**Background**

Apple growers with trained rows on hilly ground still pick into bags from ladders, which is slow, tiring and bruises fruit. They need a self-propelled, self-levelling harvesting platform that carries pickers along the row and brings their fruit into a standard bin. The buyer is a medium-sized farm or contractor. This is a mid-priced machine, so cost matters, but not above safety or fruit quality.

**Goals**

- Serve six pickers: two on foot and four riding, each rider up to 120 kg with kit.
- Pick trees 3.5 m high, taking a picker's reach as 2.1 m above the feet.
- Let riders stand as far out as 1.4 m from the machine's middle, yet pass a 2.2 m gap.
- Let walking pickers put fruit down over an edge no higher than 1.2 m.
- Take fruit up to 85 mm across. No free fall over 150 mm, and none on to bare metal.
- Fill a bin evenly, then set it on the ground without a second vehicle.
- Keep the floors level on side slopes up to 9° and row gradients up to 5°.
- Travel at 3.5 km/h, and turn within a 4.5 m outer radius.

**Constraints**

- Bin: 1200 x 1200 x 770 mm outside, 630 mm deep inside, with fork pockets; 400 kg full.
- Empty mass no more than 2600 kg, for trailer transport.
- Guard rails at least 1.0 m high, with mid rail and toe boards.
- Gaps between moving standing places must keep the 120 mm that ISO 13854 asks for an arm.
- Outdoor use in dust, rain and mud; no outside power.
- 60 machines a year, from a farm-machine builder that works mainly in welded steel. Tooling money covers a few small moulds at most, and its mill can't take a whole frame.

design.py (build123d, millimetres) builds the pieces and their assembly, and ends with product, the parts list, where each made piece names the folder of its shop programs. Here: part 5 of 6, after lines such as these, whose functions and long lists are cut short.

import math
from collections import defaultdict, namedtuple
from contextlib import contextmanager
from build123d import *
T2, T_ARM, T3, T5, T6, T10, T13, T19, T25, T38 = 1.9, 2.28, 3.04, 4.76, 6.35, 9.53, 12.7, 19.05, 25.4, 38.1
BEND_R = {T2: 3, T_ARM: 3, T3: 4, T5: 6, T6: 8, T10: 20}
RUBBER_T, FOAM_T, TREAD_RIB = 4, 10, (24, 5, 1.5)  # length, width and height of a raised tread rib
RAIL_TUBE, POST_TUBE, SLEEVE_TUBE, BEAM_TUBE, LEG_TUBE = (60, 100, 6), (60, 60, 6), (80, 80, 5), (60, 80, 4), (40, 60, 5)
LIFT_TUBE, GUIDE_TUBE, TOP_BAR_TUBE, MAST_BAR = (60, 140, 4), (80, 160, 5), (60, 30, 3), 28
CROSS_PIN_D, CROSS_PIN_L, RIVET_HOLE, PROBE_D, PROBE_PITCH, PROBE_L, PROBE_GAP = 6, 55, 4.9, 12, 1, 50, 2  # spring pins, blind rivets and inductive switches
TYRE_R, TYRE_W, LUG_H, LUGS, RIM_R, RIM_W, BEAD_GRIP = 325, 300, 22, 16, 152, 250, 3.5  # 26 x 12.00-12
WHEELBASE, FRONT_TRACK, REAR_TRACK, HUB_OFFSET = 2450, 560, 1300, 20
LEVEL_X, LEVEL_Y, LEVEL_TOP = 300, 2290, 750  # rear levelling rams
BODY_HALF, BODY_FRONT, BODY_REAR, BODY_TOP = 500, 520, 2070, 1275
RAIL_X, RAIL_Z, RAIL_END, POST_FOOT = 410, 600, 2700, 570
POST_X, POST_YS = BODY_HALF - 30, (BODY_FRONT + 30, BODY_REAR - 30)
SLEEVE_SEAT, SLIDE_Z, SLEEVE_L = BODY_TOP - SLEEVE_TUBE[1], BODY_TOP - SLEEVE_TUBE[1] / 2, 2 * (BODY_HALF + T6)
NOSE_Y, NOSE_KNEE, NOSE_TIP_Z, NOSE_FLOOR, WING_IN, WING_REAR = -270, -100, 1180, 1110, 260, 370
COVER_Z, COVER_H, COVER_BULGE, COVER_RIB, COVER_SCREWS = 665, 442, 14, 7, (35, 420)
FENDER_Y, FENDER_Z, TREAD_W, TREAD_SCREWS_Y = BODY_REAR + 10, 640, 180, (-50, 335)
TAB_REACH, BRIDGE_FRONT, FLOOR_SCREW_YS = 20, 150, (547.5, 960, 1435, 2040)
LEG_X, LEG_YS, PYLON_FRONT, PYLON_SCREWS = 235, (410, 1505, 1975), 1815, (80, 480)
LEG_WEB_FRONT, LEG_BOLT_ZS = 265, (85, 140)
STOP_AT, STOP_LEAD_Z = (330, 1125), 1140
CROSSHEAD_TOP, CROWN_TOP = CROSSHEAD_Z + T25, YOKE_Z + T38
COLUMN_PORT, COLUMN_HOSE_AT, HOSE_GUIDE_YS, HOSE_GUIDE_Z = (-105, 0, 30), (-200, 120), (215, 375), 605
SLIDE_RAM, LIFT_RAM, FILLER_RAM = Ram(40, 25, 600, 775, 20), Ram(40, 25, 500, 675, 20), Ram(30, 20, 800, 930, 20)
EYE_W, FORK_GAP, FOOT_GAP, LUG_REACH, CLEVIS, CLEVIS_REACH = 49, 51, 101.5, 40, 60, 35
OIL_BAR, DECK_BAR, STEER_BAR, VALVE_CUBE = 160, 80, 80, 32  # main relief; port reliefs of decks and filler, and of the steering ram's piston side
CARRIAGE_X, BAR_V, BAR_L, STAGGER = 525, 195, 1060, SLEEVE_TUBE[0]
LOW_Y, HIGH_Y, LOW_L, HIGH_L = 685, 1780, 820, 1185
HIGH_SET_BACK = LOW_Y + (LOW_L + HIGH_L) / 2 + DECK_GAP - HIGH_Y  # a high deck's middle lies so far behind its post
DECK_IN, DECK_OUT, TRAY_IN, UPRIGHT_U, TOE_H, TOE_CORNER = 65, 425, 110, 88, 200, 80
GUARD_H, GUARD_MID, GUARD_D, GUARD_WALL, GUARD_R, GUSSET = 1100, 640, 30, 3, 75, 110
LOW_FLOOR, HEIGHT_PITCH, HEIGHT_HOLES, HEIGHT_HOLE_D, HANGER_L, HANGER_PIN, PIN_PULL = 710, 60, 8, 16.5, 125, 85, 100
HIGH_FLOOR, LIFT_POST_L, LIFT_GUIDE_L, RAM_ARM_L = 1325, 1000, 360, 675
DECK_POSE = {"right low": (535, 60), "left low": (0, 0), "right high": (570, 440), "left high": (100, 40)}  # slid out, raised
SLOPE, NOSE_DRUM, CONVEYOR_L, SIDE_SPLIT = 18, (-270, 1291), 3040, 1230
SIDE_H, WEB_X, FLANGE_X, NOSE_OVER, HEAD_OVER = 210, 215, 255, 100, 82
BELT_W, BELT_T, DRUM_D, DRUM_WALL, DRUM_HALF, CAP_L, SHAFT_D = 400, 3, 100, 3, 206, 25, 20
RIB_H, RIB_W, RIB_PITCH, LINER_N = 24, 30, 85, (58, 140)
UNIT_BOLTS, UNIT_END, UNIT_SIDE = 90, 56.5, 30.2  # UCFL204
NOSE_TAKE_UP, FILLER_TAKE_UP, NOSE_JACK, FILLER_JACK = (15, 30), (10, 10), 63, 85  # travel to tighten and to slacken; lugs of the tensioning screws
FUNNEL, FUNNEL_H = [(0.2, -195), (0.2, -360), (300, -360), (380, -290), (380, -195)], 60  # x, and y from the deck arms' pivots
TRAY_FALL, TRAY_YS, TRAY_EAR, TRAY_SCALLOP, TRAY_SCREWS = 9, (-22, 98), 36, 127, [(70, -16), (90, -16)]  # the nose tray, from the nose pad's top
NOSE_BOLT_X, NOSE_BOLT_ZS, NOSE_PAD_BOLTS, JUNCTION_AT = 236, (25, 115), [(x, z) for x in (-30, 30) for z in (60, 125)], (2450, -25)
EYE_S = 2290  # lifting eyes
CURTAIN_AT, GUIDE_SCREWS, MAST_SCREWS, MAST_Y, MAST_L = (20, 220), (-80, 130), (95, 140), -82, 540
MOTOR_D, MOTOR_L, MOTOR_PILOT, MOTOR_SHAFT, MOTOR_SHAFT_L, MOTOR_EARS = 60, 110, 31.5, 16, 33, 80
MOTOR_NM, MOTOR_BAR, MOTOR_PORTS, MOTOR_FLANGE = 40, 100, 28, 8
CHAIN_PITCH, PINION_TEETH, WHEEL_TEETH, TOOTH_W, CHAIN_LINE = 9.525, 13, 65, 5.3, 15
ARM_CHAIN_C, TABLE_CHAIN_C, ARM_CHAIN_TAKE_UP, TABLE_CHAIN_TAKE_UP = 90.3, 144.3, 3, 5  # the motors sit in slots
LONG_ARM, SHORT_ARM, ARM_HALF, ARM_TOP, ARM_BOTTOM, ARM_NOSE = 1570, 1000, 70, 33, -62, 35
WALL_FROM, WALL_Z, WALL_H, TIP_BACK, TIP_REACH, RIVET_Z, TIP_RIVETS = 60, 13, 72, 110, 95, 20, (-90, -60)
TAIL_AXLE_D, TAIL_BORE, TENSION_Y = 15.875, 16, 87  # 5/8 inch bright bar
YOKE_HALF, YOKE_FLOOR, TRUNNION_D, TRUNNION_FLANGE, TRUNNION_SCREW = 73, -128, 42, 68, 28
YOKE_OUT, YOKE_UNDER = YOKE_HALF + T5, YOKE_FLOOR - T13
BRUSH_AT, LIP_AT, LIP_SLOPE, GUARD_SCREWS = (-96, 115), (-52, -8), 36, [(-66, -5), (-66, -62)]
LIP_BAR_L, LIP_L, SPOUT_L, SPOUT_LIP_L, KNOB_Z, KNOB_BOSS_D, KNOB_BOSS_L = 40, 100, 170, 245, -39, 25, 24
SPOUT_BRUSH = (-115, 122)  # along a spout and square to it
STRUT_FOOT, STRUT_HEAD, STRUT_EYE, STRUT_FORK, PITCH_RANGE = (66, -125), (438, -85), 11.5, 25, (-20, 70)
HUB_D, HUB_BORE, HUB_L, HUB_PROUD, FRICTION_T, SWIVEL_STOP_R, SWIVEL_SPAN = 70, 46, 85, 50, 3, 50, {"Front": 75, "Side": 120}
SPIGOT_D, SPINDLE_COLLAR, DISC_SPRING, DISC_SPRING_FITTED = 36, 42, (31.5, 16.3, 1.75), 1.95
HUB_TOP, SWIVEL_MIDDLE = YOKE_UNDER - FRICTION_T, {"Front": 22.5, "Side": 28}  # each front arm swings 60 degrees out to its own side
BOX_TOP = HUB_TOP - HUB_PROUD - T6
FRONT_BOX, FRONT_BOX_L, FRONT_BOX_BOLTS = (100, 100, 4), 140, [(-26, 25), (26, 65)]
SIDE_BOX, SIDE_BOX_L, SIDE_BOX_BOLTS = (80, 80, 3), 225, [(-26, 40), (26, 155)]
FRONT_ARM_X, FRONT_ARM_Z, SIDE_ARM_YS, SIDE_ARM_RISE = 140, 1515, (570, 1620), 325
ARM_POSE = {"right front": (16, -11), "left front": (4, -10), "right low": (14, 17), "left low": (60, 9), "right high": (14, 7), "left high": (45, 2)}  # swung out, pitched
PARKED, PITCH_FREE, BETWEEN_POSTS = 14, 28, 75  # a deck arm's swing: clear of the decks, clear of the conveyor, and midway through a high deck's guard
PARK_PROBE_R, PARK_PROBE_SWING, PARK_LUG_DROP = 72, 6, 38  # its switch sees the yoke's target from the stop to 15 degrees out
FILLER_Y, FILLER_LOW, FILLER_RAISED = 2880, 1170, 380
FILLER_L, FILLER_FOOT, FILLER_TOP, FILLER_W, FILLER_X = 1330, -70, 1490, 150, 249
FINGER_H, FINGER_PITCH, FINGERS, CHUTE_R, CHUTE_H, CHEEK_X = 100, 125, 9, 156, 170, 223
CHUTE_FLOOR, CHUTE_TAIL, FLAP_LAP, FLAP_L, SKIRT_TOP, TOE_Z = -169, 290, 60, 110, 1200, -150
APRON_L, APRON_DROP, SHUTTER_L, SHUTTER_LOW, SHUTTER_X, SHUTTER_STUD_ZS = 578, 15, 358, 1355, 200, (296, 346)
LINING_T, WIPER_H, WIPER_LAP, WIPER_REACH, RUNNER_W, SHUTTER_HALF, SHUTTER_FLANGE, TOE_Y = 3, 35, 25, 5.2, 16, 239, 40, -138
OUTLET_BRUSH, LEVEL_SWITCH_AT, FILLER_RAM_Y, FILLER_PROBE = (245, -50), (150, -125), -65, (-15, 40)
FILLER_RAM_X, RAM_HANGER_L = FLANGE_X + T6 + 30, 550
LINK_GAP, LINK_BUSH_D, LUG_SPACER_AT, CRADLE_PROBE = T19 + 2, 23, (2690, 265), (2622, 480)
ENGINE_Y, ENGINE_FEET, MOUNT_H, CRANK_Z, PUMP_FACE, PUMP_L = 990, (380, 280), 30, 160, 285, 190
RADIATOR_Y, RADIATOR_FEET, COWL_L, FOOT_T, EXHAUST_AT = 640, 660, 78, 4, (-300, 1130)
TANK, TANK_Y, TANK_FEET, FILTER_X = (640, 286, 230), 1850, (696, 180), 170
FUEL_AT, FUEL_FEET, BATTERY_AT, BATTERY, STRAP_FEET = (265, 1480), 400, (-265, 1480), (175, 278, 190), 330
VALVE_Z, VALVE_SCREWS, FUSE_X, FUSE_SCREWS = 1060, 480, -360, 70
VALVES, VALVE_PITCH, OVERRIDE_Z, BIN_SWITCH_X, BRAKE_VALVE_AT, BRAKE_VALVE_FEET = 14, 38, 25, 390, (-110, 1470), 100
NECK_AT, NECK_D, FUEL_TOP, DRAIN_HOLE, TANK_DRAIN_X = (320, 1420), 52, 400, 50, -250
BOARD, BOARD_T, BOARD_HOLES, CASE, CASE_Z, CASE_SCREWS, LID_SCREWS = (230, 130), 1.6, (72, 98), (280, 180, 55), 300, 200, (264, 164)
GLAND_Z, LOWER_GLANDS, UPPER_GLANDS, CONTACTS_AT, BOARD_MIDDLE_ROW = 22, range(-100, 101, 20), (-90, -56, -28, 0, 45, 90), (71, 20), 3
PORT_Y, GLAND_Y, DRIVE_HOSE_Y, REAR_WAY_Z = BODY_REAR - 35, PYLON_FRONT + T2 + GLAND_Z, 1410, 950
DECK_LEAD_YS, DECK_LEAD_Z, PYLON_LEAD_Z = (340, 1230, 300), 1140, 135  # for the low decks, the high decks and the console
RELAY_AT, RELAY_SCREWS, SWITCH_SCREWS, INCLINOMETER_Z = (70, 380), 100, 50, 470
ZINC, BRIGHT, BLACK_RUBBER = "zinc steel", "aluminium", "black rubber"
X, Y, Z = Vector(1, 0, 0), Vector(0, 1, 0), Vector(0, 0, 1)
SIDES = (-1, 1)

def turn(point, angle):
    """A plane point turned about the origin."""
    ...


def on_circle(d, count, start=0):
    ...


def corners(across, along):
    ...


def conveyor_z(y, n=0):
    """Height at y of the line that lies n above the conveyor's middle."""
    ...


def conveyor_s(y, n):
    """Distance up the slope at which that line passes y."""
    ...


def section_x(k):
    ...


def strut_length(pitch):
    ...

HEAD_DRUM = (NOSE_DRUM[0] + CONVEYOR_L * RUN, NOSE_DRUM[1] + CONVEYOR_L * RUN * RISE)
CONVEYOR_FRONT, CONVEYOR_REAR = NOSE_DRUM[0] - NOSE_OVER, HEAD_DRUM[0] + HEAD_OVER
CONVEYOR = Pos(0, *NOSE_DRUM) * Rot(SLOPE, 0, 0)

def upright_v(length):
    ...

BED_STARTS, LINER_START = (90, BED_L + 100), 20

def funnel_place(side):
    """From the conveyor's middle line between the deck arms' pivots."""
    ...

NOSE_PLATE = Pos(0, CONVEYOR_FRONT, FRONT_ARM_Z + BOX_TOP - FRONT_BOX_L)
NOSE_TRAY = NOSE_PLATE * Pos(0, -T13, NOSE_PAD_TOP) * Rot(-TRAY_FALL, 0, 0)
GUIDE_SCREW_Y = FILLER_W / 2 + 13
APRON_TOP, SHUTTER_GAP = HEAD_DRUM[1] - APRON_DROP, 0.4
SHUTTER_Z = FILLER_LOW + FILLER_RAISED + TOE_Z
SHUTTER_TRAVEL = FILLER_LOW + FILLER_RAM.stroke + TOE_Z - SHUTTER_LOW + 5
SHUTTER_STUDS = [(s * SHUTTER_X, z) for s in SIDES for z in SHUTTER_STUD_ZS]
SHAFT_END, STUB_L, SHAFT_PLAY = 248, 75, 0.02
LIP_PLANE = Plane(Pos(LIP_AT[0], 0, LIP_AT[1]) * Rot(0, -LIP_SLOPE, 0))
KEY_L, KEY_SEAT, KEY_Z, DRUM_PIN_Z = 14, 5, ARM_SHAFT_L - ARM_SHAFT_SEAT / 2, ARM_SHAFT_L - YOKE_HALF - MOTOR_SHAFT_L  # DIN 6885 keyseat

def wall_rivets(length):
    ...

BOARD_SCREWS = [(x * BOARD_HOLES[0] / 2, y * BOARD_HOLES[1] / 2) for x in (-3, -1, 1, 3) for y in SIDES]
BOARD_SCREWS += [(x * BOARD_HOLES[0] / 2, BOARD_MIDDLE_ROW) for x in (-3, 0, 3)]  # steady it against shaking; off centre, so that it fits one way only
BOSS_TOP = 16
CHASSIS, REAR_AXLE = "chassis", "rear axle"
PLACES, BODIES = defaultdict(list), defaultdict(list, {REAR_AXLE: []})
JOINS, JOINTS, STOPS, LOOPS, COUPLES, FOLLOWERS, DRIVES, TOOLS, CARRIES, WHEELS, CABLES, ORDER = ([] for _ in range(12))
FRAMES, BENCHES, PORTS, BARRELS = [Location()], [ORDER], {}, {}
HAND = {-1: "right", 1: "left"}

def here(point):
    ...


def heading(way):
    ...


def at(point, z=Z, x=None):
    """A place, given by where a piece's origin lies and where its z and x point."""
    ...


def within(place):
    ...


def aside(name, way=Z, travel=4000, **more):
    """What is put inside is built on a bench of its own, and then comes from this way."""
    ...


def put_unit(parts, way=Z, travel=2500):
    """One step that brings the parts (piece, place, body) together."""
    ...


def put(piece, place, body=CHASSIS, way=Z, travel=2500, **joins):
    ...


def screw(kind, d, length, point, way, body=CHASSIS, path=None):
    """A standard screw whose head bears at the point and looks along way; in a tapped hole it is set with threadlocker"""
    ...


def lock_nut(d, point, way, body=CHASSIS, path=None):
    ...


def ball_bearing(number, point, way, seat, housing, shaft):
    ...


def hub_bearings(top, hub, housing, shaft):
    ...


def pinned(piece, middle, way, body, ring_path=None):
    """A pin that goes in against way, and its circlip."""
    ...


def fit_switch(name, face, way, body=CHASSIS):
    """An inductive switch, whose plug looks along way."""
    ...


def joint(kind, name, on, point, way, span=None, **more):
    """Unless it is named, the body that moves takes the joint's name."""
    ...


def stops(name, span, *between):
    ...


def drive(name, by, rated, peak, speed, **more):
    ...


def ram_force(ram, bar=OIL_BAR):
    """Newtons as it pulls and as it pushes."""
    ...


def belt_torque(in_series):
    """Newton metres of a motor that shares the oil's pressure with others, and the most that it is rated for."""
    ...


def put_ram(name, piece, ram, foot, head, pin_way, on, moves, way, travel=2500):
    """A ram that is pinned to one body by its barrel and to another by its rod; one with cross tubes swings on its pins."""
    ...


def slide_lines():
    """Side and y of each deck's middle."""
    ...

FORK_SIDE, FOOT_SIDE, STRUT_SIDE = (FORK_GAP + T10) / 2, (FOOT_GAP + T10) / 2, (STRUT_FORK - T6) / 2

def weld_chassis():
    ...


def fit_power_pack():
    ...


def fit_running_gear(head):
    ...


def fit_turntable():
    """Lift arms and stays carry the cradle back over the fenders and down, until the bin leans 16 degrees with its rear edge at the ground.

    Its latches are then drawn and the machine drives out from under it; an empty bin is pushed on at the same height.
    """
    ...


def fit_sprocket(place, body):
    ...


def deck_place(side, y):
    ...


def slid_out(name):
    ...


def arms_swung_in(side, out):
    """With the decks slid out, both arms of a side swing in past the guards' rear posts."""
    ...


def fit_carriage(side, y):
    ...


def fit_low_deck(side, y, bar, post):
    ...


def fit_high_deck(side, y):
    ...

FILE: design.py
def fit_covers():
    for side in SIDES:
        put("Walkway" if side > 0 else "Right walkway", Pos(0, 0, BODY_TOP), way=X * side)
        for y in FLOOR_SCREW_YS:
            screw("Button screw", 6, 12, (side * (BODY_HALF - TAB_REACH), y, BODY_TOP + T5), Z)
        for z in LEG_BOLT_ZS:
            screw("Bolt", 10, 20, (side * (LEG_X + LEG_TUBE[0] / 2), LEG_YS[1], BODY_TOP + z), X * side)
        put("Nose tread", Pos(side * (WING_IN + TREAD_W / 2), 0, BODY_TOP))
        for y in TREAD_SCREWS_Y:
            screw("Button screw", 6, 12, (side * (BODY_HALF + WING_IN) / 2, y, BODY_TOP + T3), Z)
        put(f"{HAND[side].capitalize()} cover", at((side * BODY_HALF, sum(POST_YS) / 2, COVER_Z), Z, X * side), way=X * side, travel=8)
        for y in POST_YS:
            for z in COVER_SCREWS:
                screw("Button screw", 6, 8, (side * (BODY_HALF + T2), y, COVER_Z + z), X * side)
    put("Fuel neck", Pos(*NECK_AT, RAIL_Z + FUEL_TOP))
    station = at((STOP_AT[0], NOSE_Y - T6, STOP_AT[1]), -Y)
    with within(station):
        put_unit([("Stop box", Pos(), CHASSIS), ("Stop button", Pos(), CHASSIS)])
        for s in SIDES:
            screw("Cap screw", 4, 10, (s * 20, s * 27, 4), Z)
    with within(Pos(0, PYLON_FRONT, BODY_TOP)):
        with aside("pylon"):
            pylon = put("Pylon", Pos())
            with aside("controller", Y), within(at((0, T2, CASE_Z), Y, -X)):
                put("Controller case", Pos())
                put("Valve board", Pos(0, 0, BOSS_TOP))
                for point in BOARD_SCREWS:
                    screw("Cap screw", 3, 8, (*point, BOSS_TOP + BOARD_T), Z)
                put("Controller lid", Pos(0, 0, CASE[2]))
                for point in corners(*LID_SCREWS):
                    screw("Cap screw", 4, 12, (*point, CASE[2] + 4), Z)
            put("Safety relay", at((-FLANGE_X, *RELAY_AT), X), way=Y)
            put("Inclinometer", at((0, T2, INCLINOMETER_Z), Y, -X), way=Y)
            for s in SIDES:
                screw("Button screw", 5, 12, (s * CASE_SCREWS / 2, 0, CASE_Z), -Y)
                screw("Button screw", 5, 12, (0, 0, INCLINOMETER_Z + s * SWITCH_SCREWS / 2), -Y)
                screw("Button screw", 5, 12, (-FLANGE_X - T2, RELAY_AT[0], RELAY_AT[1] + s * RELAY_SCREWS / 2), -X)
    put("Pylon door", Pos(0, LEG_YS[2] + 30, BODY_TOP), way=Y)
    for side in SIDES:
        put("Grommet", at((side * (FLANGE_X + T2), PYLON_FRONT + RELAY_AT[0], BODY_TOP + PYLON_LEAD_Z), X * side), way=X * side, travel=12, press=pylon)
        for z in PYLON_SCREWS:
            screw("Button screw", 5, 8, (side * (FLANGE_X + T2), LEG_YS[2], BODY_TOP + z), X * side)
            screw("Button screw", 5, 8, (side * LEG_X, LEG_YS[2] + 30 + T2, BODY_TOP + z + 30), Y)


def fit_bearing_unit(side, inner, angle, on, body):
    """A flanged unit outside a wall whose inner face lies at inner; the shaft is the frame's x axis."""
    way, bolts = X * side, [Vector(0, y, z) for y, z in on_circle(UNIT_BOLTS, 2, angle)]
    place = at(way * (inner + T3), way, bolts[0])
    put_unit([("Bearing housing", place, on), ("Bearing insert", place, body)], way, 60)
    for point in bolts:
        screw("Bolt", 10, 30, point + way * inner, -way, on)
        lock_nut(10, point + way * (inner + T3 + 12), way, on)


def motor_bolts(inner, angle, on):
    """They go through the right wall from inside, before the drum is there."""
    ears = [Vector(0, y, z) for y, z in on_circle(MOTOR_EARS, 2, angle)]
    for point in ears:
        screw("Bolt", 6, 20, point - X * inner, X, on)
    return ears


def fit_motor(inner, ears, on, body):
    """A motor outside the right wall, on the frame's x axis."""
    face = X * -(inner + T3)
    parts = put_unit([("Motor", at(face, X, ears[1]), on), ("Motor shaft", at(face, X, Z), body)], -X, 60)
    PORTS[body] = PLACES["Motor"][-1]
    for point in ears:
        lock_nut(6, point + face - X * MOTOR_FLANGE, -X, on)
    return parts


def fit_drum(name, on, driven, angle, way):
    """A drum on the frame's x axis; its bearing bolts lie at that angle from y."""
    for side in [1] if driven else SIDES:
        fit_bearing_unit(side, WEB_X, angle, on, name)
    ears = motor_bolts(WEB_X, angle, on) if driven else []
    with aside(f"{name} shell", way):
        tube = put("Drum tube", at((CAP_L - DRUM_HALF, 0, 0), X), name)
        for side in SIDES:
            put("Drive cap" if driven and side < 0 else "Drum cap", at((side * DRUM_HALF, 0, 0), X * -side, Z), name, X * side, weld=tube)
    put("Drum stub" if driven else "Drum shaft", at((SHAFT_END, 0, 0), -X), name, X)
    if driven:
        drive(name, fit_motor(WEB_X, ears, on, name), *belt_torque(3), 230)
    for side in SIDES:
        bore = MOTOR_SHAFT + 4 if driven and side < 0 else SHAFT_D
        screw("Set screw", 8, 16, (side * (DRUM_HALF - 11), 0, bore / 2 + 16), Z, name)
    joint("hinge", name, on, (WEB_X, 0, 0), X)
    return tube


def jack_places(along, reach):
    return [at(X * side * (WEB_X + T3 + 11) + along * reach, along, X * side) for side in SIDES]


def fit_jack_screws(along, tip, length, body):
    for place in jack_places(along, tip):
        with within(place):
            screw("Bolt", 8, length, (0, 0, length), Z, body)


FILLER_EYE = (FILLER_RAM_Y, FILLER_TOP - CLEVIS_REACH)
FILLER_RAM_FOOT = (FILLER_Y + FILLER_RAM_Y, FILLER_LOW + FILLER_EYE[1] - FILLER_RAM.closed)


def fit_nose_plate(channels):
    for side, channel in zip(SIDES, channels):
        put("Nose flange", Pos(side * NOSE_BOLT_X, 0, 0), way=-Y, weld=channel)
    put("Nose plate", Pos(), way=-Y)
    for side in SIDES:
        for z in NOSE_BOLT_ZS:
            screw("Bolt", 10, 30, (side * NOSE_BOLT_X, -T13, z), -Y)
    put("Nose pad", Pos(0, -T13, 0), way=-Y)
    for x, z in NOSE_PAD_BOLTS:
        screw("Bolt", 8, 20, (x, -T13 - T6, z), -Y)


def weld_funnel(y, channels):
    halves = []
    with within(Pos(0, y, conveyor_z(y))):
        for side, channel in zip(SIDES, channels):
            post = put("Funnel leg", Pos(side * LEG_X, 0, 0), weld=channel)
            halves.append(put(f"{HAND[side].capitalize()} funnel", funnel_place(side), weld=[post, *halves]))
    return halves


def pad_funnel(y, halves):
    for side, funnel in zip(SIDES, halves):
        a, b = (Vector(side * x, s) for x, s in FUNNEL[1:3])
        with within(Pos(0, y, conveyor_z(y)) * funnel_place(side)):
            put("Funnel tongue", at((0, 0, -RUBBER_T / 2), Z * side, X * side), way=[Y * 70, Z * 1500], glue=funnel)
            put("Funnel pad", at((0, 0, T2 + FOAM_T / 2), Z * side, X * side), way=[Z * 3, Y * 180, Z * 1500], glue=funnel)
            put("Funnel cushion", Pos((a + b) / 2 + Y * (FOAM_T / 2 - BEND_R[T2])), way=[Y * 30, Z * 1500], glue=funnel)


def fit_conveyor():
    with aside("central conveyor"):
        with within(CONVEYOR):
            lower = [put("Right lower side", Pos(-WEB_X, 0, 0))]
            upper = [put("Right upper side", Pos(-WEB_X, 0, 0), weld=lower)]
            beds = [put("Lower bed", Pos(0, BED_STARTS[0], 0), weld=lower + upper), put("Upper bed", Pos(0, BED_STARTS[1], 0), weld=upper)]
            lower.append(put("Left lower side", Pos(WEB_X, 0, 0), way=X, weld=beds[0]))
            upper.append(put("Left upper side", Pos(WEB_X, 0, 0), way=X, weld=[lower[1], *beds]))
            for side, place, channel in zip(SIDES, jack_places(Y, NOSE_JACK), lower):
                put("Jack lug", place, way=X * side, weld=channel)
        with within(NOSE_PLATE):
            fit_nose_plate(lower)
        apron = put("Apron", Pos(0, CONVEYOR_REAR, APRON_TOP), way=Y, weld=upper)
        for side in SIDES:
            put("Apron runner", Pos(side * WEB_X, CONVEYOR_REAR + T5, APRON_TOP), way=Y, weld=apron)
        for side, *channels in zip(SIDES, lower, upper):
            for y, channel in zip(SIDE_ARM_YS, channels):
                put("Arm pad", Pos(side * (FLANGE_X + T10 / 2), y, conveyor_z(y)), way=X * side, weld=channel)
            collar = put("Collar plate", Pos(side * (FLANGE_X + T6 / 2), *HEAD_DRUM), way=X * side, weld=channels[1])
            foot = Vector(side * FILLER_RAM_X, *FILLER_RAM_FOOT)
            hanger = put("Ram hanger", at(foot - Y * (CLEVIS_REACH + 20) - Z * 35, Z, Y), way=X * side, weld=collar)
            put("Clevis", at(foot, X), way=X * side, weld=hanger)
        funnels = {y: weld_funnel(y, channels) for y, channels in zip(SIDE_ARM_YS, (lower, upper))}
        with within(CONVEYOR):
            for side, *channels in zip(SIDES, lower, upper):
                for piece, s, channel in zip(("Lower liner", "Upper liner"), (LINER_START, SIDE_SPLIT), channels):
                    put(piece, Pos(side * (WEB_X - RUBBER_T / 2), s, LINER_N[0]), way=[X * -side * 10, Y * 3500], glue=channel)
        for y, halves in funnels.items():
            pad_funnel(y, halves)
        put("Apron lining", Pos(0, CONVEYOR_REAR + T5, APRON_TOP), way=Y, glue=apron)
        with within(CONVEYOR):
            put("Junction box", at((-WEB_X - T3, *JUNCTION_AT), -X), way=-X)
            for s in SIDES:
                screw("Button screw", 5, 12, (-WEB_X, JUNCTION_AT[0] + s * SWITCH_SCREWS / 2, JUNCTION_AT[1]), X)
            for side in SIDES:
                put("Eye bolt", Pos(side * LEG_X, EYE_S, SIDE_H / 2), travel=20)
                lock_nut(8, (side * LEG_X, EYE_S, SIDE_H / 2 - T3), -Z, path=[Z * -20, X * side * 500])
            nose = fit_drum("nose drum", CHASSIS, False, 90, Z)
            with within(Pos(0, CONVEYOR_L, 0)):
                head = fit_drum("central belt", CHASSIS, True, 0, Z)
            belt = put("Ribbed belt", Rot(0, 0, 90), way=None)
            COUPLES.append({"follows": "nose drum", "drive": "central belt", "between": [nose, head], "belt": belt})
            fit_jack_screws(Y, UNIT_SIDE, 60, CHASSIS)
        with within(NOSE_TRAY):
            tray = put("Nose tray", Pos())
            for side in SIDES:
                for point in TRAY_SCREWS:
                    screw("Button screw", 5, 8, (side * (WEB_X + T3), *point), X * side)
            put("Nose cushion", Pos(0, 0, T3), glue=tray)
        with within(Pos(0, *HEAD_DRUM)):
            curtain = Pos(0, *CURTAIN_AT) * Rot(0, 0, 90)
            put_unit([("Head brush holder", curtain, CHASSIS), ("Head bristles", curtain, CHASSIS)])
            for side in SIDES:
                screw("Button screw", 6, 16, (side * (FLANGE_X + T6), *CURTAIN_AT), X * side)
                for s in SIDES:
                    y = FILLER_Y - HEAD_DRUM[0] + s * GUIDE_SCREW_Y
                    put("Filler guide", at((side * FLANGE_X, y, sum(GUIDE_SCREWS) / 2), Z * (-side * s), X * -side))
                    for z in GUIDE_SCREWS:
                        screw("Button screw", 6, 25, (side * (FLANGE_X + T6), y, z), X * side)
            face, foot = -FLANGE_X - T6, MAST_SCREWS[0] - 15
            put("Antenna mast", Pos(face - MAST_BAR / 2, MAST_Y, foot), way=-X)
            for z in MAST_SCREWS:
                screw("Cap screw", 6, 35, (face - MAST_BAR, MAST_Y, z), -X)
            put("Antenna", at((face, MAST_Y, foot + MAST_L - 30), X), way=X)
            for z in (15, 45):
                screw("Cap screw", 6, 40, (face - MAST_BAR, MAST_Y, foot + MAST_L - z), -X)
    with within(CONVEYOR):
        for side in SIDES:
            for y in LEG_YS:
                screw("Bolt", 8, 12, (side * LEG_X, conveyor_s(y, -SIDE_H / 2 - T10), T3 - SIDE_H / 2), Z)


FILLER = Pos(0, FILLER_Y, FILLER_LOW + FILLER_RAISED)


def fit_filler():
    lift, brush, shutter, probe_z = "filler lift", "outlet brush", "filler shutter", HEAD_DRUM[1] + FILLER_PROBE[1]
    with within(FILLER), aside("filler"):
        sides = [put("Right filler side", Pos(-WEB_X, 0, 0), lift)]
        ties = [put("Filler tie", at((-WEB_X, 0, z), X), lift, X, weld=sides) for z in (300, FILLER_L - 300)]
        sides.append(put("Left filler side", Pos(WEB_X, 0, 0), lift, X, weld=ties))
        bar = put("Filler top bar", at((-FILLER_RAM_X - CLEVIS / 2, FILLER_RAM_Y, FILLER_TOP + 15), X), lift, weld=sides)
        for side in SIDES:
            put("Clevis", at((side * FILLER_RAM_X, *FILLER_EYE), X, -Z), lift, X * side, weld=bar)
        put("Switch target", at((-WEB_X - T3, FILLER_PROBE[0], probe_z - FILLER_LOW - FILLER_RAM.stroke), -X), lift, -X, weld=sides[0])
        cheeks = []
        for side, channel, place in zip(SIDES, sides, jack_places(Z, FILLER_JACK)):
            put("Jack lug", place, lift, X * side, weld=channel)
            cheeks.append(put(f"{HAND[side].capitalize()} outlet cheek", Pos(side * (CHEEK_X + T3 / 2), 0, 0), lift, -Z, weld=channel))
            put("Filler skirt", Pos(side * (CHEEK_X + T3 / 2), 0, 0), lift, -Y, weld=channel)
        toes = [put("Filler toe", at((side * (CHEEK_X + T3), TOE_Y, TOE_Z), Z, X * side), lift, X * side, weld=cheek) for side, cheek in zip(SIDES, cheeks)]
        chute = put("Chute", Pos(), lift, -Y, weld=cheeks)
        put("Chute lining", Pos(), lift, [Vector(0, 5, 5), Y * 600], glue=chute)
        put("Shaft wiper", at((0, -CHUTE_R, CHUTE_H), X), lift, glue=chute)
        foot = fit_drum("filler foot drum", lift, False, 90, Y)
        with within(Pos(0, 0, FILLER_L)):
            head = fit_drum("filler belt", lift, True, 90, Y)
        belt = put("Finger belt", at((0, 0, 0), Y, Z), lift, None)
        COUPLES.append({"follows": "filler foot drum", "drive": "filler belt", "between": [foot, head], "belt": belt})
        fit_jack_screws(Z, UNIT_END, 50, lift)
        put("Outlet flap", Pos(0, CHUTE_TAIL - FLAP_LAP, CHUTE_FLOOR - RUBBER_T), lift, -Z, glue=chute)
        put("Level sensor", at((CHEEK_X + T3, *LEVEL_SWITCH_AT), X), lift, X)
        for s in SIDES:
            screw("Button screw", 5, 12, (CHEEK_X, LEVEL_SWITCH_AT[0] + s * SWITCH_SCREWS / 2, LEVEL_SWITCH_AT[1]), -X, lift)
        with within(Pos(0, *OUTLET_BRUSH)):
            fit_bearing_unit(1, CHEEK_X, 0, lift, brush)
            ears = motor_bolts(CHEEK_X, 0, lift)
            roller = put("Outlet brush", at((0, 0, 0), X, Z), brush, Y)
            put("Drum stub", at((CHEEK_X + 33, 0, 0), -X), brush, X, press=roller)
            drive(brush, fit_motor(CHEEK_X, ears, lift, brush), *belt_torque(3), 230)
            joint("hinge", brush, lift, (CHEEK_X, 0, 0), X)
    with within(Pos(0, CONVEYOR_REAR + T5 + LINING_T + SHUTTER_GAP, SHUTTER_Z)):
        with aside("lined shutter"):
            leaf = put("Shutter", Pos(), shutter)
            put("Shutter lining", Pos(0, T5, 0), shutter, Y, glue=leaf)
            put("Shaft wiper", at((0, T5, SHUTTER_L), X), shutter, Y, glue=leaf)
        studs = [put("Shutter stud", at((x, 0, z), -Y), shutter, -Y, 20) for x, z in SHUTTER_STUDS]
        span = (SHUTTER_LOW - SHUTTER_Z, SHUTTER_LOW + SHUTTER_TRAVEL - SHUTTER_Z)
        joint("slide", shutter, CHASSIS, (SHUTTER_X, 0, SHUTTER_STUD_ZS[0]), Z, span)
    stops(shutter, span[:1], studs[0], "Apron-1")
    stops(shutter, span[1:], studs[1], "Apron-1")
    FOLLOWERS.append({"joint": shutter, "between": [leaf, toes[0]], "toward": -1})
    for side in SIDES:
        foot, eye = (side * FILLER_RAM_X, *FILLER_RAM_FOOT), (FILLER * Pos(side * FILLER_RAM_X, *FILLER_EYE)).position
        ram = put_ram(f"{HAND[side]} filler ram", "Filler ram", FILLER_RAM, foot, eye, -X, CHASSIS, lift, [Z * -200, Y * 48, X * side * 100, Z * 2000])
        pinned("Clevis pin", foot, X * side, CHASSIS)
        pinned("Clevis pin", eye, X * side, lift)
    fit_switch("filler up", (-WEB_X - T3 - T10 - PROBE_GAP, FILLER_Y + FILLER_PROBE[0], probe_z), -X)
    span = (-FILLER_RAISED, FILLER_RAM.stroke - FILLER_RAISED)
    joint("slide", lift, CHASSIS, (0, FILLER_Y, HEAD_DRUM[1]), Z, span)
    stops(lift, span, *ram)
    drive(lift, ram, *(2 * force for force in ram_force(FILLER_RAM, DECK_BAR)), 50, brake=True)


def arm_bases():
    """For each arm: its side, where it stands with x pointing away from its mounting face, and how far it is turned from there."""
    for level, y in zip(("high", "low"), SIDE_ARM_YS[::-1]):
        for side in SIDES:
            name = f"{HAND[side]} {level}"
            yield name, side, at((side * (FLANGE_X + T10 + SIDE_BOX[0] / 2), y, conveyor_z(y) + SIDE_ARM_RISE), Z, X * side), side * (90 - ARM_POSE[name][0])
    for side in SIDES:
        name = f"{HAND[side]} front"
        yield name, side, at((side * FRONT_ARM_X, CONVEYOR_FRONT - T13 - FRONT_BOX[0] / 2, FRONT_ARM_Z), Z, -Y), side * ARM_POSE[name][0]


def arm_boom(name, size, length, pitch):
    """Channel, drums, belt, drive and strut of an arm, in its yoke's frame."""
    swivel, arm, drum, tail, pinion = (f"{name} arm {part}" for part in ("swivel", "pitch", "belt", "tail roller", "motor"))
    motor = at((0, YOKE_HALF, -ARM_CHAIN_C), Y, -X)
    parts = put_unit([("Motor", motor, swivel), ("Motor shaft", motor, pinion)], -Y, 35)
    for s in SIDES:  # tightened last, with the chain taut
        screw("Button screw", 6, 25, (s * MOTOR_EARS / 2, YOKE_OUT, -ARM_CHAIN_C), Y, swivel)
        lock_nut(6, (s * MOTOR_EARS / 2, YOKE_HALF - MOTOR_FLANGE, -ARM_CHAIN_C), -Y, swivel, [Y * -20, X * s * 30, Z * -300])
    with within(Rot(0, -pitch, 0)), aside(f"{name} boom", X):
        channel = put(f"{size} channel", Pos(), arm)
        bed = put(f"{size} bed", Pos(), arm, weld=channel)
        for s in SIDES:
            put("Strut lug", Pos(STRUT_HEAD[0], s * STRUT_SIDE, STRUT_HEAD[1]), arm, -Z, weld=channel)
        roller = put("Tail roller", at((length, 0, 0), Y), tail)
        put("Tail axle", at((length, 0, 0), Y), arm, Y)
        joint("hinge", tail, arm, (length, 0, 0), Y)
    pulley = put("Arm drum", at((0, 0, 0), Y, Z), drum)
    shaft = put("Arm shaft", at((0, -DRUM_PIN_Z, 0), Y, -X), drum, Y)
    for s in SIDES:
        with aside(f"{name} trunnion {HAND[s]}", Y * s):
            trunnion = put("Trunnion", at((0, s * YOKE_OUT, 0), Y * -s), swivel)
            JOINS.append([ball_bearing("6003", (0, s * (ARM_HALF + 9), 0), Y * -s, trunnion, swivel, drum), shaft, "press"])
        screw("Button screw", 4, 8, (-TRUNNION_SCREW, s * (YOKE_OUT + 3), 0), Y * s, swivel)
    put("Cross pin", Pos(), drum, press=[pulley, shaft])
    put("Shaft key", at((-KEY_SEAT, KEY_Z - DRUM_PIN_Z, 0), Y, -X), drum, -X, 20)
    sprockets = [fit_sprocket(Pos(0, CHAIN_LINE, z) * motor, body) for z, body in ((0, pinion), (ARM_CHAIN_C, drum))]
    loop = put("Arm chain", at((0, YOKE_HALF + CHAIN_LINE, 0), Y, -Z), swivel, None)
    put("Chain guard", Pos(0, YOKE_OUT, 0), swivel, Y)
    for x, z in GUARD_SCREWS:
        screw("Button screw", 4, 6, (x, YOKE_OUT + T2, z), Y, swivel)
    with within(Rot(0, -pitch, 0)):
        belt = put(f"{size} belt", Pos(), arm, None)
        tip = put("Tip wall", Pos(length, 0, 0), arm)
        for s in SIDES:
            lock_nut(6, (length + ARM_NOSE + BEND_R[T_ARM], s * TENSION_Y, 0), -X, arm, [Y * s * 50])
            screw("Bolt", 6, 55, (length + ARM_NOSE + BEND_R[T_ARM] + T_ARM, s * TENSION_Y, 0), X, arm)
            wall = put(f"{size} wall", Pos(0, s * (ARM_HALF + T_ARM + RUBBER_T / 2), 0), arm, Y * s)
            for x, held in [(x, wall) for x in wall_rivets(length)] + [(length + x, tip) for x in TIP_RIVETS]:
                put("Rivet", at((x, s * (ARM_HALF + T_ARM + RUBBER_T), RIVET_Z), Y * s), arm, Y * s, 20, stake=[bed, held])
    joint("hinge", drum, swivel, (0, 0, 0), -Y)
    joint("hinge", pinion, swivel, (0, YOKE_HALF, -ARM_CHAIN_C), -Y)
    COUPLES.append({"follows": pinion, "drive": drum, "between": sprockets, "belt": loop})
    COUPLES.append({"follows": tail, "drive": drum, "between": [roller, pulley], "belt": belt})
    drive(drum, parts, *belt_torque(6), 380)

    foot, eye = (Vector(x, 0, z) for x, z in (STRUT_FOOT, turn(STRUT_HEAD, pitch)))
    along, tube, piston = (eye - foot).normalized(), f"{name} strut tube", f"{name} strut rod"
    kind = "Front strut" if size == "Long" else "Strut"
    strut = put_unit([(f"{kind} tube", at(eye, along, Y.cross(along)), tube), (f"{kind} rod", at(foot, along, Y.cross(along)), piston)], -Z)
    for point, body in ((foot, swivel), (eye, arm)):
        put("Shoulder screw", at(point - Y * STRUT_FORK / 2, -Y), body, -Y, 40)
        lock_nut(6, point + Y * STRUT_FORK / 2, Y, body)
    joint("hinge", piston, swivel, foot, Y)
    joint("slide", tube, piston, eye, along, [round(strut_length(end) - strut_length(pitch), 2) for end in PITCH_RANGE])
    LOOPS.append({"between": [tube, arm], "at": here(eye), "axis": heading(Y)})
    return channel, strut


def fit_brush(point, body):
    put_unit([("Arm brush holder", Pos(point), body), ("Arm bristles", Pos(point), body)])
    for s in SIDES:
        screw("Button screw", 6, 16, point + Y * s * YOKE_OUT, Y * s, body)


def fit_arm(name, side, base, turned_by):
    front, pitch = name.endswith("front"), ARM_POSE[name][1]
    kind, box, box_l, bolts = ("Front", FRONT_BOX, FRONT_BOX_L, FRONT_BOX_BOLTS) if front else ("Side", SIDE_BOX, SIDE_BOX_L, SIDE_BOX_BOLTS)
    swivel, arm, middle = f"{name} arm swivel", f"{name} arm pitch", side * SWIVEL_MIDDLE[kind]
    facing = 1 if front else side
    bolts = [(across * facing, z) for across, z in bolts]
    under_rail = [Vector(150, -60), Z * 70, Y * -360, Vector(-150, -230), X * -700] if name == "left high" else []
    with within(base):
        with aside(f"{name} arm and pivot", [X * 10, *under_rail, Z * 2500]):
            lid = put(f"{kind} pivot lid", Pos(0, 0, BOX_TOP))
            hub = put("Swivel hub", Pos(0, 0, HUB_TOP), weld=lid)
            ring = put("Front stop ring" if front else "Stop ring", Pos(0, 0, HUB_TOP - T6) * Rot(0, 0, middle - 90), weld=hub)
            post = put(f"{kind} pivot box", at((0, 0, BOX_TOP - box_l), Z, X * facing), way=-Z, weld=lid)  # once the hub's seats have been bored
            boss = at((0, side * box[1] / 2, BOX_TOP + KNOB_Z), Y * side)
            probe = Rot(0, 0, -side * PARK_PROBE_SWING)
            if front:
                put("Knob boss", boss, way=Y * side, weld=post)
            else:
                with within(probe):
                    put("Switch lug", Pos(0, 0, HUB_TOP - PARK_LUG_DROP), way=X, weld=hub)
            rings = hub_bearings(HUB_TOP, hub, CHASSIS, swivel)
            friction = put("Friction ring", Pos(0, 0, HUB_TOP))
            with within(Rot(0, 0, turned_by)):
                with aside(f"{name} arm"):
                    yoke, PORTS[name] = put("Yoke floor", Pos(), swivel), FRAMES[-1]
                    put("Swivel spindle", Pos(0, 0, YOKE_UNDER), swivel, -Z, weld=yoke, press=rings)  # a push fit
                    for s in SIDES:
                        put("Strut foot", Pos(STRUT_FOOT[0], s * STRUT_SIDE, STRUT_FOOT[1]), swivel, weld=yoke)
                    cheek = put("Hose cheek", Pos(), swivel, -Y, weld=yoke)
                    bar = put("Lip bar", Pos(), swivel, weld=cheek)
                    put("Drive cheek", Pos(), swivel, Y, weld=[yoke, bar])
                    spout = None if front else put("Spout", LIP_PLANE.location, swivel, -X, weld=[bar, cheek])
                    if not front:
                        put("Arm target", Pos(0, -side * PARK_PROBE_R, YOKE_UNDER - T10), swivel, -Z, weld=yoke)
                        for s in SIDES:
                            put("Brush post", Pos(0, s * (YOKE_HALF + T5 / 2), 0) * LIP_PLANE.location, swivel, Y * s, weld=spout)
                    stop = screw("Cap screw", 10, 12, (0, -SWIVEL_STOP_R, YOKE_UNDER), -Z, swivel)
                    channel, strut = arm_boom(name, *(("Long", LONG_ARM) if front else ("Short", SHORT_ARM)), pitch)
                    if front:
                        put("Lip", Pos(), swivel, -X, glue=bar)
                    else:
                        put("Spout lip", LIP_PLANE.location, swivel, -X, glue=[bar, spout])
                        fit_brush((LIP_PLANE.location * Pos(SPOUT_BRUSH[0], 0, SPOUT_BRUSH[1])).position, swivel)
                    fit_brush(Vector(BRUSH_AT[0], 0, BRUSH_AT[1]), swivel)
                span = [end - pitch for end in PITCH_RANGE]
                joint("hinge", arm, swivel, (0, 0, 0), -Y, span, holds_by=strut, after={} if front else arms_swung_in(side, PITCH_FREE))
                stops(arm, span[:1], *strut)
                stops(arm, span[1:], channel, bar)
            put("Disc spring", at((0, 0, HUB_TOP - HUB_L), -Z), swivel, -Z)
            lock_nut(16, (0, 0, HUB_TOP - HUB_L - DISC_SPRING_FITTED), -Z, swivel)
            for across, z in reversed(bolts):
                put(f"{kind} crush tube", at((box[2] - box[0] / 2, across, BOX_TOP - box_l + z), X), way=-Z)
        for across, z in bolts:
            screw("Bolt", 10, box[0] + 10, (box[0] / 2, across, BOX_TOP - box_l + z), X)
        if front:
            put("Star knob", boss * Pos(0, 0, KNOB_BOSS_L + 7), way=Y * side, travel=70)
        else:
            with within(probe):
                fit_switch(f"{name} arm parked", (PARK_PROBE_R, 0, YOKE_UNDER - T10 - PROBE_GAP), -Z)
        swing = [middle + s * SWIVEL_SPAN[kind] / 2 - turned_by for s in SIDES]
        joint("hinge", swivel, CHASSIS, (0, 0, HUB_TOP - 10), Z, swing, holds_by=[friction, yoke], after=({} if front else slid_out(name)) | {arm: span[1]})
        stops(swivel, swing, stop, ring)


def lay_out():
    head = weld_chassis()
    fit_power_pack()
    fit_running_gear(head)
    carriages = [(side, y, *fit_carriage(side, y)) for side, y in slide_lines()]
    fit_covers()
    fit_turntable()
    fit_conveyor()
    fit_filler()
    for side, y, bar, post in carriages:
        fit_low_deck(side, y, bar, post) if y <= LOW_Y else fit_high_deck(side, y)
    for arm in arm_bases():
        fit_arm(*arm)
    lay_lines()


def copies(piece, shape):
    return [place * shape for place in PLACES[piece]]


# ---------------------------------------------------------------- hoses and leads

HOSE, MAIN_HOSE, BRAKE_HOSE, LEAD, BATTERY_LEAD, HARNESS = 12, 22, 8, 7, 10, 14
LANE_Z, LOW_LANE_Z = 1172, 1092  # under the slide sleeves; under the steering member


def line(d, *way, pair=None):
    """A hose or lead through corner points, which are rounded; a body's name holds for the points after it.

    Twin hoses start side by side along pair.
    """
    body, bodies, points = CHASSIS, [], []
    for item in way:
        if isinstance(item, str):
            body = item
        else:
            bodies.append(body)
            points.append(Vector(item))
    runs = [(b - a).normalized() for a, b in zip(points, points[1:])]
    bends = [0] + [math.tan(math.radians(a.get_angle(b)) / 2) for a, b in zip(runs, runs[1:])] + [0]
    room = [0.95 * (b - a).length / max(s + t, 0.01) for a, b, s, t in zip(points, points[1:], bends, bends[1:])]
    for beside in [pair * side * (d / 2 + 0.5) for side in SIDES] if pair else [Vector()]:
        through = [(bodies[0], points[0] + beside, runs[0])]
        for k, (before, after) in enumerate(zip(runs, runs[1:]), 1):
            back = max(bends[k] * min(6 * d, room[k - 1], room[k]), 2)
            through.append((bodies[k], points[k] - before * back + beside, before))
            beside -= (before + after) * (beside.dot(after) / (1 + before.dot(after)))
            through.append((bodies[k], points[k] + after * back + beside, after))
        through.append((body, points[-1] + beside, runs[-1]))
        CABLES.append({"d": d, "finish": BLACK_RUBBER, "through": [[on, here(point), heading(run)] for on, point, run in through]})


def near(name, *points):
    return [(PORTS[name] * Pos(*point)).position for point in points]


def to_ram(name, face):
    return [BARRELS[name], *near(name, face * 70, face * VALVE_CUBE / 2)]


def to_motor(name, port):
    x = port * MOTOR_PORTS / 2
    return near(name, (x, 0, -MOTOR_L - 50), (x, 0, -MOTOR_L))


def from_switch(name):
    return near(name, (0, 0, PROBE_L), (0, 0, PROBE_L + 45))

def valve_top(k, z=LANE_Z):
    return [(section_x(k), PORT_Y, VALVE_Z + 45), (section_x(k), PORT_Y, z)]


def valve_rear(k):
    x = section_x(k)
    return [(x, PORT_Y - 15, VALVE_Z - 45), (x, PORT_Y - 15, REAR_WAY_Z), (x, BODY_REAR + 60, REAR_WAY_Z)]


def to_nose(x):
    """Forward over the engine, and under the steering member."""
    return [(x, 1840, LANE_Z), (x, 930, LANE_Z), (x, 830, LOW_LANE_Z)]


def to_cradle(x):
    """Over the axle hangers, in a loop down to the lift arms' pivot, and up over their tie."""
    return [(x, 2600, 740), (x, 2630, 270), "bin lowering", (x, 2725, 270), (x, 2725, 570), "bin tilt", (x, 2860, 590)]


def lay_ram_hoses():
    for side, high, low in ((1, 10, 11), (-1, 3, 2)):
        line(HOSE, *valve_top(high, SLIDE_Z - 70), *to_ram(f"{HAND[-side]} high slide ram", Y), pair=X)
        line(HOSE, *valve_top(low), (side * 195, 1840, LANE_Z), (side * 195, 1500, LANE_Z), (side * 153, 1100, LANE_Z), *to_nose(side * 153)[1:], (side * 153, 700, LOW_LANE_Z - 15 * (side > 0)),
             *to_ram(f"{HAND[-side]} low slide ram", Y), pair=X)
    line(HOSE, *valve_top(12), *to_nose(230), (250, 720, LOW_LANE_Z), *to_ram("steering ram", X), pair=X)
    port_z = CROSSHEAD_TOP + COLUMN_PORT[2]
    line(HOSE, *valve_top(1), *to_nose(-230), (-230, 720, LOW_LANE_Z), (-230, 640, 1140), (-230, 380, 1140), (*COLUMN_HOSE_AT, 1185), (*COLUMN_HOSE_AT, 1040), (-340, 40, 930),
         "steering", (-230, 0, port_z), (COLUMN_PORT[0], 0, port_z), pair=X)  # with a loop for the steering
    for (side, y), k in zip(slide_lines()[2:], (5, 9)):
        name, place = deck_place(side, y)
        x, sag, loop_y = place.position.X + side * 150, 330 - DECK_POSE[name][0] / 3, BODY_REAR + 60
        line(HOSE, *valve_rear(k), (side * 300, loop_y, 1170), (side * 440, loop_y, 1170), f"{name} deck slide", ((side * 440 + x) / 2, loop_y, 1170 - sag), (x, loop_y, 1170),
             (x, y + side * BAR_V, 1170), *to_ram(f"{name} lift ram", Z), pair=X)
    line(HOSE, *valve_rear(6), (-40, 2190, 790), (-110, LEVEL_Y, 750), *to_ram("right levelling ram", X), pair=X)
    right = to_ram("right levelling ram", Z)
    line(HOSE, right[0], *right[:0:-1], (-150, LEVEL_Y, 830), (150, LEVEL_Y, 830), *to_ram("left levelling ram", Z), pair=Y)  # crossed over
    for port in SIDES:
        x = section_x(7) + port * 7
        line(HOSE, *[(x, y, z) for _, y, z in valve_rear(7)], (x, 2200, 780), *to_cradle(x), *to_motor("turntable motor", port))
    line(HOSE, *valve_rear(8), (120, 2135, 800), *to_ram("tilt ram", X), pair=X)


def to_arm(name, port):
    """Up beside the swivel, with slack for its swing, to one of the motor's ports."""
    x, out = port * MOTOR_PORTS / 2, -128 + port * 10
    return near(name, (140, port * 12, -320), (140, -30 + port * 12, -190), (110, out, -ARM_CHAIN_C), (x, out, -ARM_CHAIN_C), (x, YOKE_HALF - MOTOR_L, -ARM_CHAIN_C))


def lay_belt_hoses():
    """The six arm motors run in series, and so do those of the central belt, the filler and the brush."""
    def channel(side, y, x=236, n=-50):
        return side * x, y, conveyor_z(y, n)

    low_y, high_y = SIDE_ARM_YS
    for side in SIDES:
        high, low, front = (f"{HAND[side]} {level}" for level in ("high", "low", "front"))
        x = section_x(13) + side * 8
        line(HOSE, (x, PORT_Y, VALVE_Z + 45), (x, PORT_Y, 1400), (side * 200, PORT_Y + 45, 1720), channel(side, 2000, 380, -130), channel(side, high_y + 200, 400, -150), f"{high} arm swivel", *to_arm(high, 1))
        line(HOSE, f"{high} arm swivel", *to_arm(high, -1)[::-1], CHASSIS, channel(side, high_y + 90, 340, -200), channel(side, high_y - 120, 310, -170), channel(side, high_y - 170, 296),
             channel(side, high_y - 320), channel(side, low_y + 480), channel(side, low_y + 360, 300), channel(side, low_y + 230, 360, -190), f"{low} arm swivel", *to_arm(low, 1))
        line(HOSE, f"{low} arm swivel", *to_arm(low, -1)[::-1], CHASSIS, channel(side, low_y + 90, 340, -200), channel(side, low_y - 100, 310, -160), channel(side, low_y - 170, 296),
             channel(side, low_y - 320), channel(side, -120), channel(side, -260, 285), (side * 285, -450, 1140), (side * 200, -560, 1120), f"{front} arm swivel", *to_arm(front, side))
    line(HOSE, "right front arm swivel", *to_arm("right front", 1)[::-1], CHASSIS, (-120, -500, 1100), (110, -500, 1100), "left front arm swivel", *to_arm("left front", -1))

    def up_the_conveyor(x):
        return [(x, PORT_Y, VALVE_Z + 45), (x, PORT_Y, conveyor_z(PORT_Y, -125)), (x, 2450, conveyor_z(2450, -125))]

    lift, x = "filler lift", section_x(0)
    line(HOSE, *up_the_conveyor(x - 8), (-370, 2560, 2080), *to_motor("central belt", 1))
    line(HOSE, *to_motor("central belt", -1)[::-1], (-378, 2680, 2000), lift, (-378, 2840, 2000), *to_motor("filler belt", 1))
    line(HOSE, lift, *to_motor("filler belt", -1)[::-1], (-378, 2920, 2830), (-234, 2905, 2810), (-234, 2905, 1660), (-386, 2990, 1630), *to_motor("outlet brush", -1))
    line(HOSE, *up_the_conveyor(x + 8), (-280, 2660, 2000), (-350, 2720, 1400), lift, (-386, 2980, 1400), *to_motor("outlet brush", 1))
    line(HOSE, *valve_top(4, conveyor_z(PORT_Y, -190)), (-150, 2400, 1960), (-350, 2560, 1920), (-350, 2848, 1940), *to_ram("right filler ram", Z), pair=X)
    right, left = (to_ram(f"{HAND[side]} filler ram", Y * -side)[1:] for side in SIDES)
    line(HOSE, *right[::-1], (right[0].X, 2640, right[0].Z), (left[0].X, 2640, left[0].Z), *left, pair=Z)  # both rams in parallel


def lay_main_hoses():
    pump_z, filter_z, gear_y = RAIL_Z + MOUNT_H + CRANK_Z, RAIL_Z + TANK[2] + 50, ENGINE_Y + PUMP_FACE + PUMP_L + 60
    front, rear = DRIVE_HOSE_Y - 30, DRIVE_HOSE_Y + 30
    up, down = HOSE_GUIDE_YS
    valve_x, valve_y = BRAKE_VALVE_AT

    def to_front_axle(off):
        """Along the belly, in a hanging loop that is long enough for full lock, and through the hose guide to the motor."""
        return [(0, 1020 + off, 520 - off), (0, 800 + off, 230 - off), "nose levelling", (0, down - off, 230 - off), (0, down - off, 720 - off), (0, up + off, 720 - off),
                "front axle swing", (0, up + off, TYRE_R + 49)]

    line(MAIN_HOSE, (0, front, pump_z - 65), (0, front, 520), *to_front_axle(0), pair=X)
    line(BRAKE_HOSE, (valve_x, valve_y - 32, 650), (valve_x, front - 50, 650), (0, front - 50, 650), (0, front - 50, 538), *to_front_axle(-18))
    line(BRAKE_HOSE, (valve_x + 25, valve_y + 20, 650), (0, valve_y + 20, 650), (0, valve_y + 20, 525), (0, 1810, 525), REAR_AXLE, (0, 2050, TYRE_R + 25), (0, WHEELBASE - 260, TYRE_R + 25))
    line(BRAKE_HOSE, (-72, 1420, pump_z - 30), (-165, 1420, pump_z - 30), (-165, valve_y, 645), (valve_x - 25, valve_y, 645), pair=Y)  # charge pressure, and drain to the pump's case
    line(MAIN_HOSE, (0, rear, pump_z - 65), (0, rear, 500), (0, 1800, 500), REAR_AXLE, (0, 2040, TYRE_R), (0, WHEELBASE - 260, TYRE_R), pair=X)
    line(MAIN_HOSE, (-FILTER_X, TANK_Y - 39, filter_z), (-FILTER_X, 1660, filter_z), (-130, gear_y, pump_z), (-38, gear_y, pump_z))  # suction
    line(HOSE, (38, gear_y, pump_z), (110, gear_y, pump_z), (110, gear_y, 1020), (345, 1800, 1020), (345, PORT_Y, VALVE_Z), (285, PORT_Y, VALVE_Z))  # pressure
    line(HOSE, (210, PORT_Y, VALVE_Z - 45), (210, PORT_Y, filter_z), (FILTER_X, 1940, filter_z), (FILTER_X, TANK_Y + 39, filter_z))  # return
    line(HOSE, (FILTER_X, TANK_Y - 39, filter_z), (FILTER_X, 1730, filter_z), (30, 1640, 945), (30, rear, 945), (30, rear, pump_z + 85))  # charge
    line(LEAD, (210, 1350, 960), (210, 1350, 1020), (40, 1260, 1020), (40, ENGINE_Y + 180, 1020), pair=X)  # fuel and its return
    line(HOSE, (72, 1400, pump_z), (125, 1400, pump_z), (125, 1400, 700), (125, 1278, 700), (275, 1278, 700), (275, RADIATOR_Y + 35, 700))  # pump case to cooler
    line(HOSE, (275, RADIATOR_Y + 35, 665), (275, 1278, 665), (125, 1278, 665), (125, 1660, 665), (70, 1660, filter_z), (70, TANK_Y, filter_z), (FILTER_X - 39, TANK_Y, filter_z))  # cooler to tank
    line(MAIN_HOSE, (-240, RADIATOR_Y + 35, 1030), (-240, 838, 1030), (-95, 838, 1030))  # coolant
    line(MAIN_HOSE, (240, RADIATOR_Y + 35, 750), (240, 838, 750), (125, 838, 750))


def gland(x, z):
    """From the board's plug out through a gland of the controller's case."""
    middle = BODY_TOP + CASE_Z
    return [(x, GLAND_Y, middle + math.copysign(BOARD[1] / 2, z - middle)), (x, GLAND_Y, z)]


def lay_leads():
    post_x, post_z, fuse_y, low = BATTERY_AT[0] + 55, RAIL_Z + BATTERY[2] + 18, BODY_REAR - 28, VALVE_Z - 70
    plus, minus = BATTERY_AT[1] + 105, BATTERY_AT[1] - 105
    line(BATTERY_LEAD, (post_x, plus, post_z), (post_x, plus, 880), (FUSE_X, 1670, 880), (FUSE_X, fuse_y, 880), (FUSE_X, fuse_y, low))
    line(BATTERY_LEAD, (post_x, minus, post_z), (post_x, minus, 860), (-110, 1320, 860), (-110, ENGINE_Y + 260, 860))
    line(BATTERY_LEAD, (FUSE_X - 25, fuse_y, low), (FUSE_X - 25, fuse_y, 920), (FUSE_X - 25, 1300, 920), (160, 1280, 920), (170, 1180, 830), (170, ENGINE_Y + 110, 830))  # starter
    line(BATTERY_LEAD, (FUSE_X + 22, fuse_y, low), (FUSE_X + 22, fuse_y, 902), (FUSE_X + 22, minus, 902), (FUSE_X + 22, minus, post_z - 8), (post_x - 9, minus, post_z - 8))  # the board's return
    line(BATTERY_LEAD, (155, ENGINE_Y, 870), (155, ENGINE_Y, 960), (155, ENGINE_Y - 70, 960))  # alternator
    for side, d, end in ((-1, BATTERY_LEAD, [(FUSE_X + 35, 1920, VALVE_Z), (FUSE_X + 35, BODY_REAR - 55, VALVE_Z)]), (1, HARNESS, [(125, BODY_REAR - 120, VALVE_Z)])):
        line(d, *gland(side * 90, 1730), (side * 190, GLAND_Y, 1730), (side * 190, GLAND_Y, 1440), (side * 125, GLAND_Y, 1320), (side * 125, GLAND_Y, VALVE_Z), *end)
    way_y, lower = PYLON_FRONT + RELAY_AT[0], BODY_TOP + PYLON_LEAD_Z
    line(LEAD, *gland(0, BODY_TOP + INCLINOMETER_Z - 38))
    line(HARNESS, *gland(UPPER_GLANDS[1], 1800), (-232, way_y, 1800), (-232, way_y, BODY_TOP + RELAY_AT[1] + 70))  # safety relay: both stop loops, and the coils' supply
    x, z, plug = -CONTACTS_AT[0] - 2.5, BODY_TOP + CASE_Z + CONTACTS_AT[1], Vector(gland(UPPER_GLANDS[1], 1800)[0])
    line(LEAD, (x, GLAND_Y, z - 7), (x, GLAND_Y, z - 30), (plug.X, GLAND_Y + 10, z - 30), plug + Y * 10)  # its two power cores run on to their terminal
    box_y, box_z = BODY_REAR + 32, VALVE_Z - 40
    line(LEAD, *gland(UPPER_GLANDS[2], 1698), (UPPER_GLANDS[2], GLAND_Y + 18, 1698), (-20, 1925, 1690), (100, 1925, 1350), (100, GLAND_Y, 1320), (100, GLAND_Y, 1130), (100, 1930, 1130), (275, 1930, 1130),
         (275, 1930, REAR_WAY_Z), (118, 1960, REAR_WAY_Z), (118, box_y + 10, REAR_WAY_Z),
         (BIN_SWITCH_X - 25, box_y, REAR_WAY_Z), (BIN_SWITCH_X - 25, box_y, box_z))  # the bin's switch box, where the leads of its two switches end
    line(LEAD, (BIN_SWITCH_X + 25, box_y, box_z), (BIN_SWITCH_X + 25, box_y, 725), (BIN_SWITCH_X + 25, 2400, 725), (255, 2570, 715), (255, CRADLE_PROBE[0], 600), *from_switch("cradle up")[::-1])
    line(LEAD, (BIN_SWITCH_X, box_y, box_z), (BIN_SWITCH_X, box_y, 860), (60, 2200, 780), *to_cradle(60), *from_switch("table square")[::-1])
    line(LEAD, (-72, 1445, 850), (BRAKE_VALVE_AT[0], 1445, 850), (*BRAKE_VALVE_AT, 780), (*BRAKE_VALVE_AT, RAIL_Z + 120))  # brake valve, on from the pump's plug
    mast_y, antenna_z = HEAD_DRUM[0] + MAST_Y - 22, HEAD_DRUM[1] + MAST_SCREWS[0] + MAST_L - 77
    PORTS["junction"] = CONVEYOR * Pos(-240, *JUNCTION_AT)
    line(LEAD, *gland(-100, lower), (-160, way_y, lower), (-290, way_y, lower), (-270, way_y, conveyor_z(way_y, -45)), *near("junction", (0, -100, 0), (0, -58, 0)))
    line(LEAD, *near("junction", (0, 58, -20), (0, 300, -20), (-110, 400, -110)), (-350, 2720, 2140), *from_switch("filler up")[::-1])
    line(LEAD, *near("junction", (0, 58, 20), (0, 330, 20)),
         (-280, 2480, conveyor_z(2480)), (-276, mast_y, 2300), (-276, mast_y, 2640), (-240, mast_y, 2720), (-240, mast_y, antenna_z))
    sensor = (FILLER * Pos(CHEEK_X + T3 + 13, *LEVEL_SWITCH_AT)).position
    line(LEAD, *gland(45, 1760), (90, 1930, 1760), (90, 1930, lower - 15), (210, way_y, lower), (290, way_y, lower), (275, 2060, 1500), (275, 2060, 1900), (275, 2500, 2005), (350, 2690, 2050), (350, 2720, 1420),
         "filler lift", (350, 2900, 1420), (350, 3000, 1750), sensor + Z * 325, sensor + Z * 14)
    line(LEAD, *gland(-40, REAR_WAY_Z), (-100, 1960, REAR_WAY_Z), (-100, 2110, REAR_WAY_Z), (-100, 2130, 560), REAR_AXLE, (0, 2160, 440), (0, 2230, 440), (0, 2230, TYRE_R + 50))  # speed sensor
    line(LEAD, *gland(-20, 1020), (-20, ENGINE_Y + 180, 1020))  # stop solenoid and the engine's senders
    line(LEAD, *gland(0, 990), (0, 1380, 990), (0, 1380, RAIL_Z + MOUNT_H + CRANK_Z + 85))  # travel pump
    line(LEAD, *gland(20, LOW_LANE_Z), (20, 1500, LOW_LANE_Z), (290, 1250, LOW_LANE_Z), (310, 720, LOW_LANE_Z), (290, 530, 1150), *to_ram("steering ram", Z))
    stop_x, stop_z = STOP_AT[0], STOP_LEAD_Z
    line(LEAD, *gland(40, LOW_LANE_Z), (40, 1520, LOW_LANE_Z), (stop_x, 1260, LOW_LANE_Z), (stop_x, 720, LOW_LANE_Z), (stop_x, 620, stop_z), (stop_x, NOSE_Y - T6, stop_z))
    for side, y in slide_lines():
        name, PORTS["deck"] = deck_place(side, y)
        out, raised = DECK_POSE[name]
        if y <= LOW_Y:
            body, floor, v, way_y = f"{name} deck height", LOW_FLOOR + raised, -side * (upright_v(LOW_L) + 28), DECK_LEAD_YS[0]
            bay = [*gland(side * 60, LOW_LANE_Z), (side * 60, 1560, LOW_LANE_Z), (side * 400, 1280, LOW_LANE_Z), (side * 400, 720, LOW_LANE_Z), (side * 400, 620, DECK_LEAD_Z)]
        else:
            body, floor, v, way_y = f"{name} deck lift", HIGH_FLOOR + raised, -side * (upright_v(HIGH_L) - HIGH_SET_BACK - 28), DECK_LEAD_YS[1]
            bay = [*gland(side * 80, 1120), (side * 80, 1700, 1120)]
        bottom = DECK_LEAD_Z - 450 + (out + raised) / 3
        line(LEAD, *bay, (side * 400, way_y, DECK_LEAD_Z), (side * 550, way_y, DECK_LEAD_Z), (side * 550, way_y, bottom), body,
             *near("deck", (56, v, bottom), (56, v, floor + GUARD_H - 85), (UPRIGHT_U + 27.5, v, floor + GUARD_H - 85)))
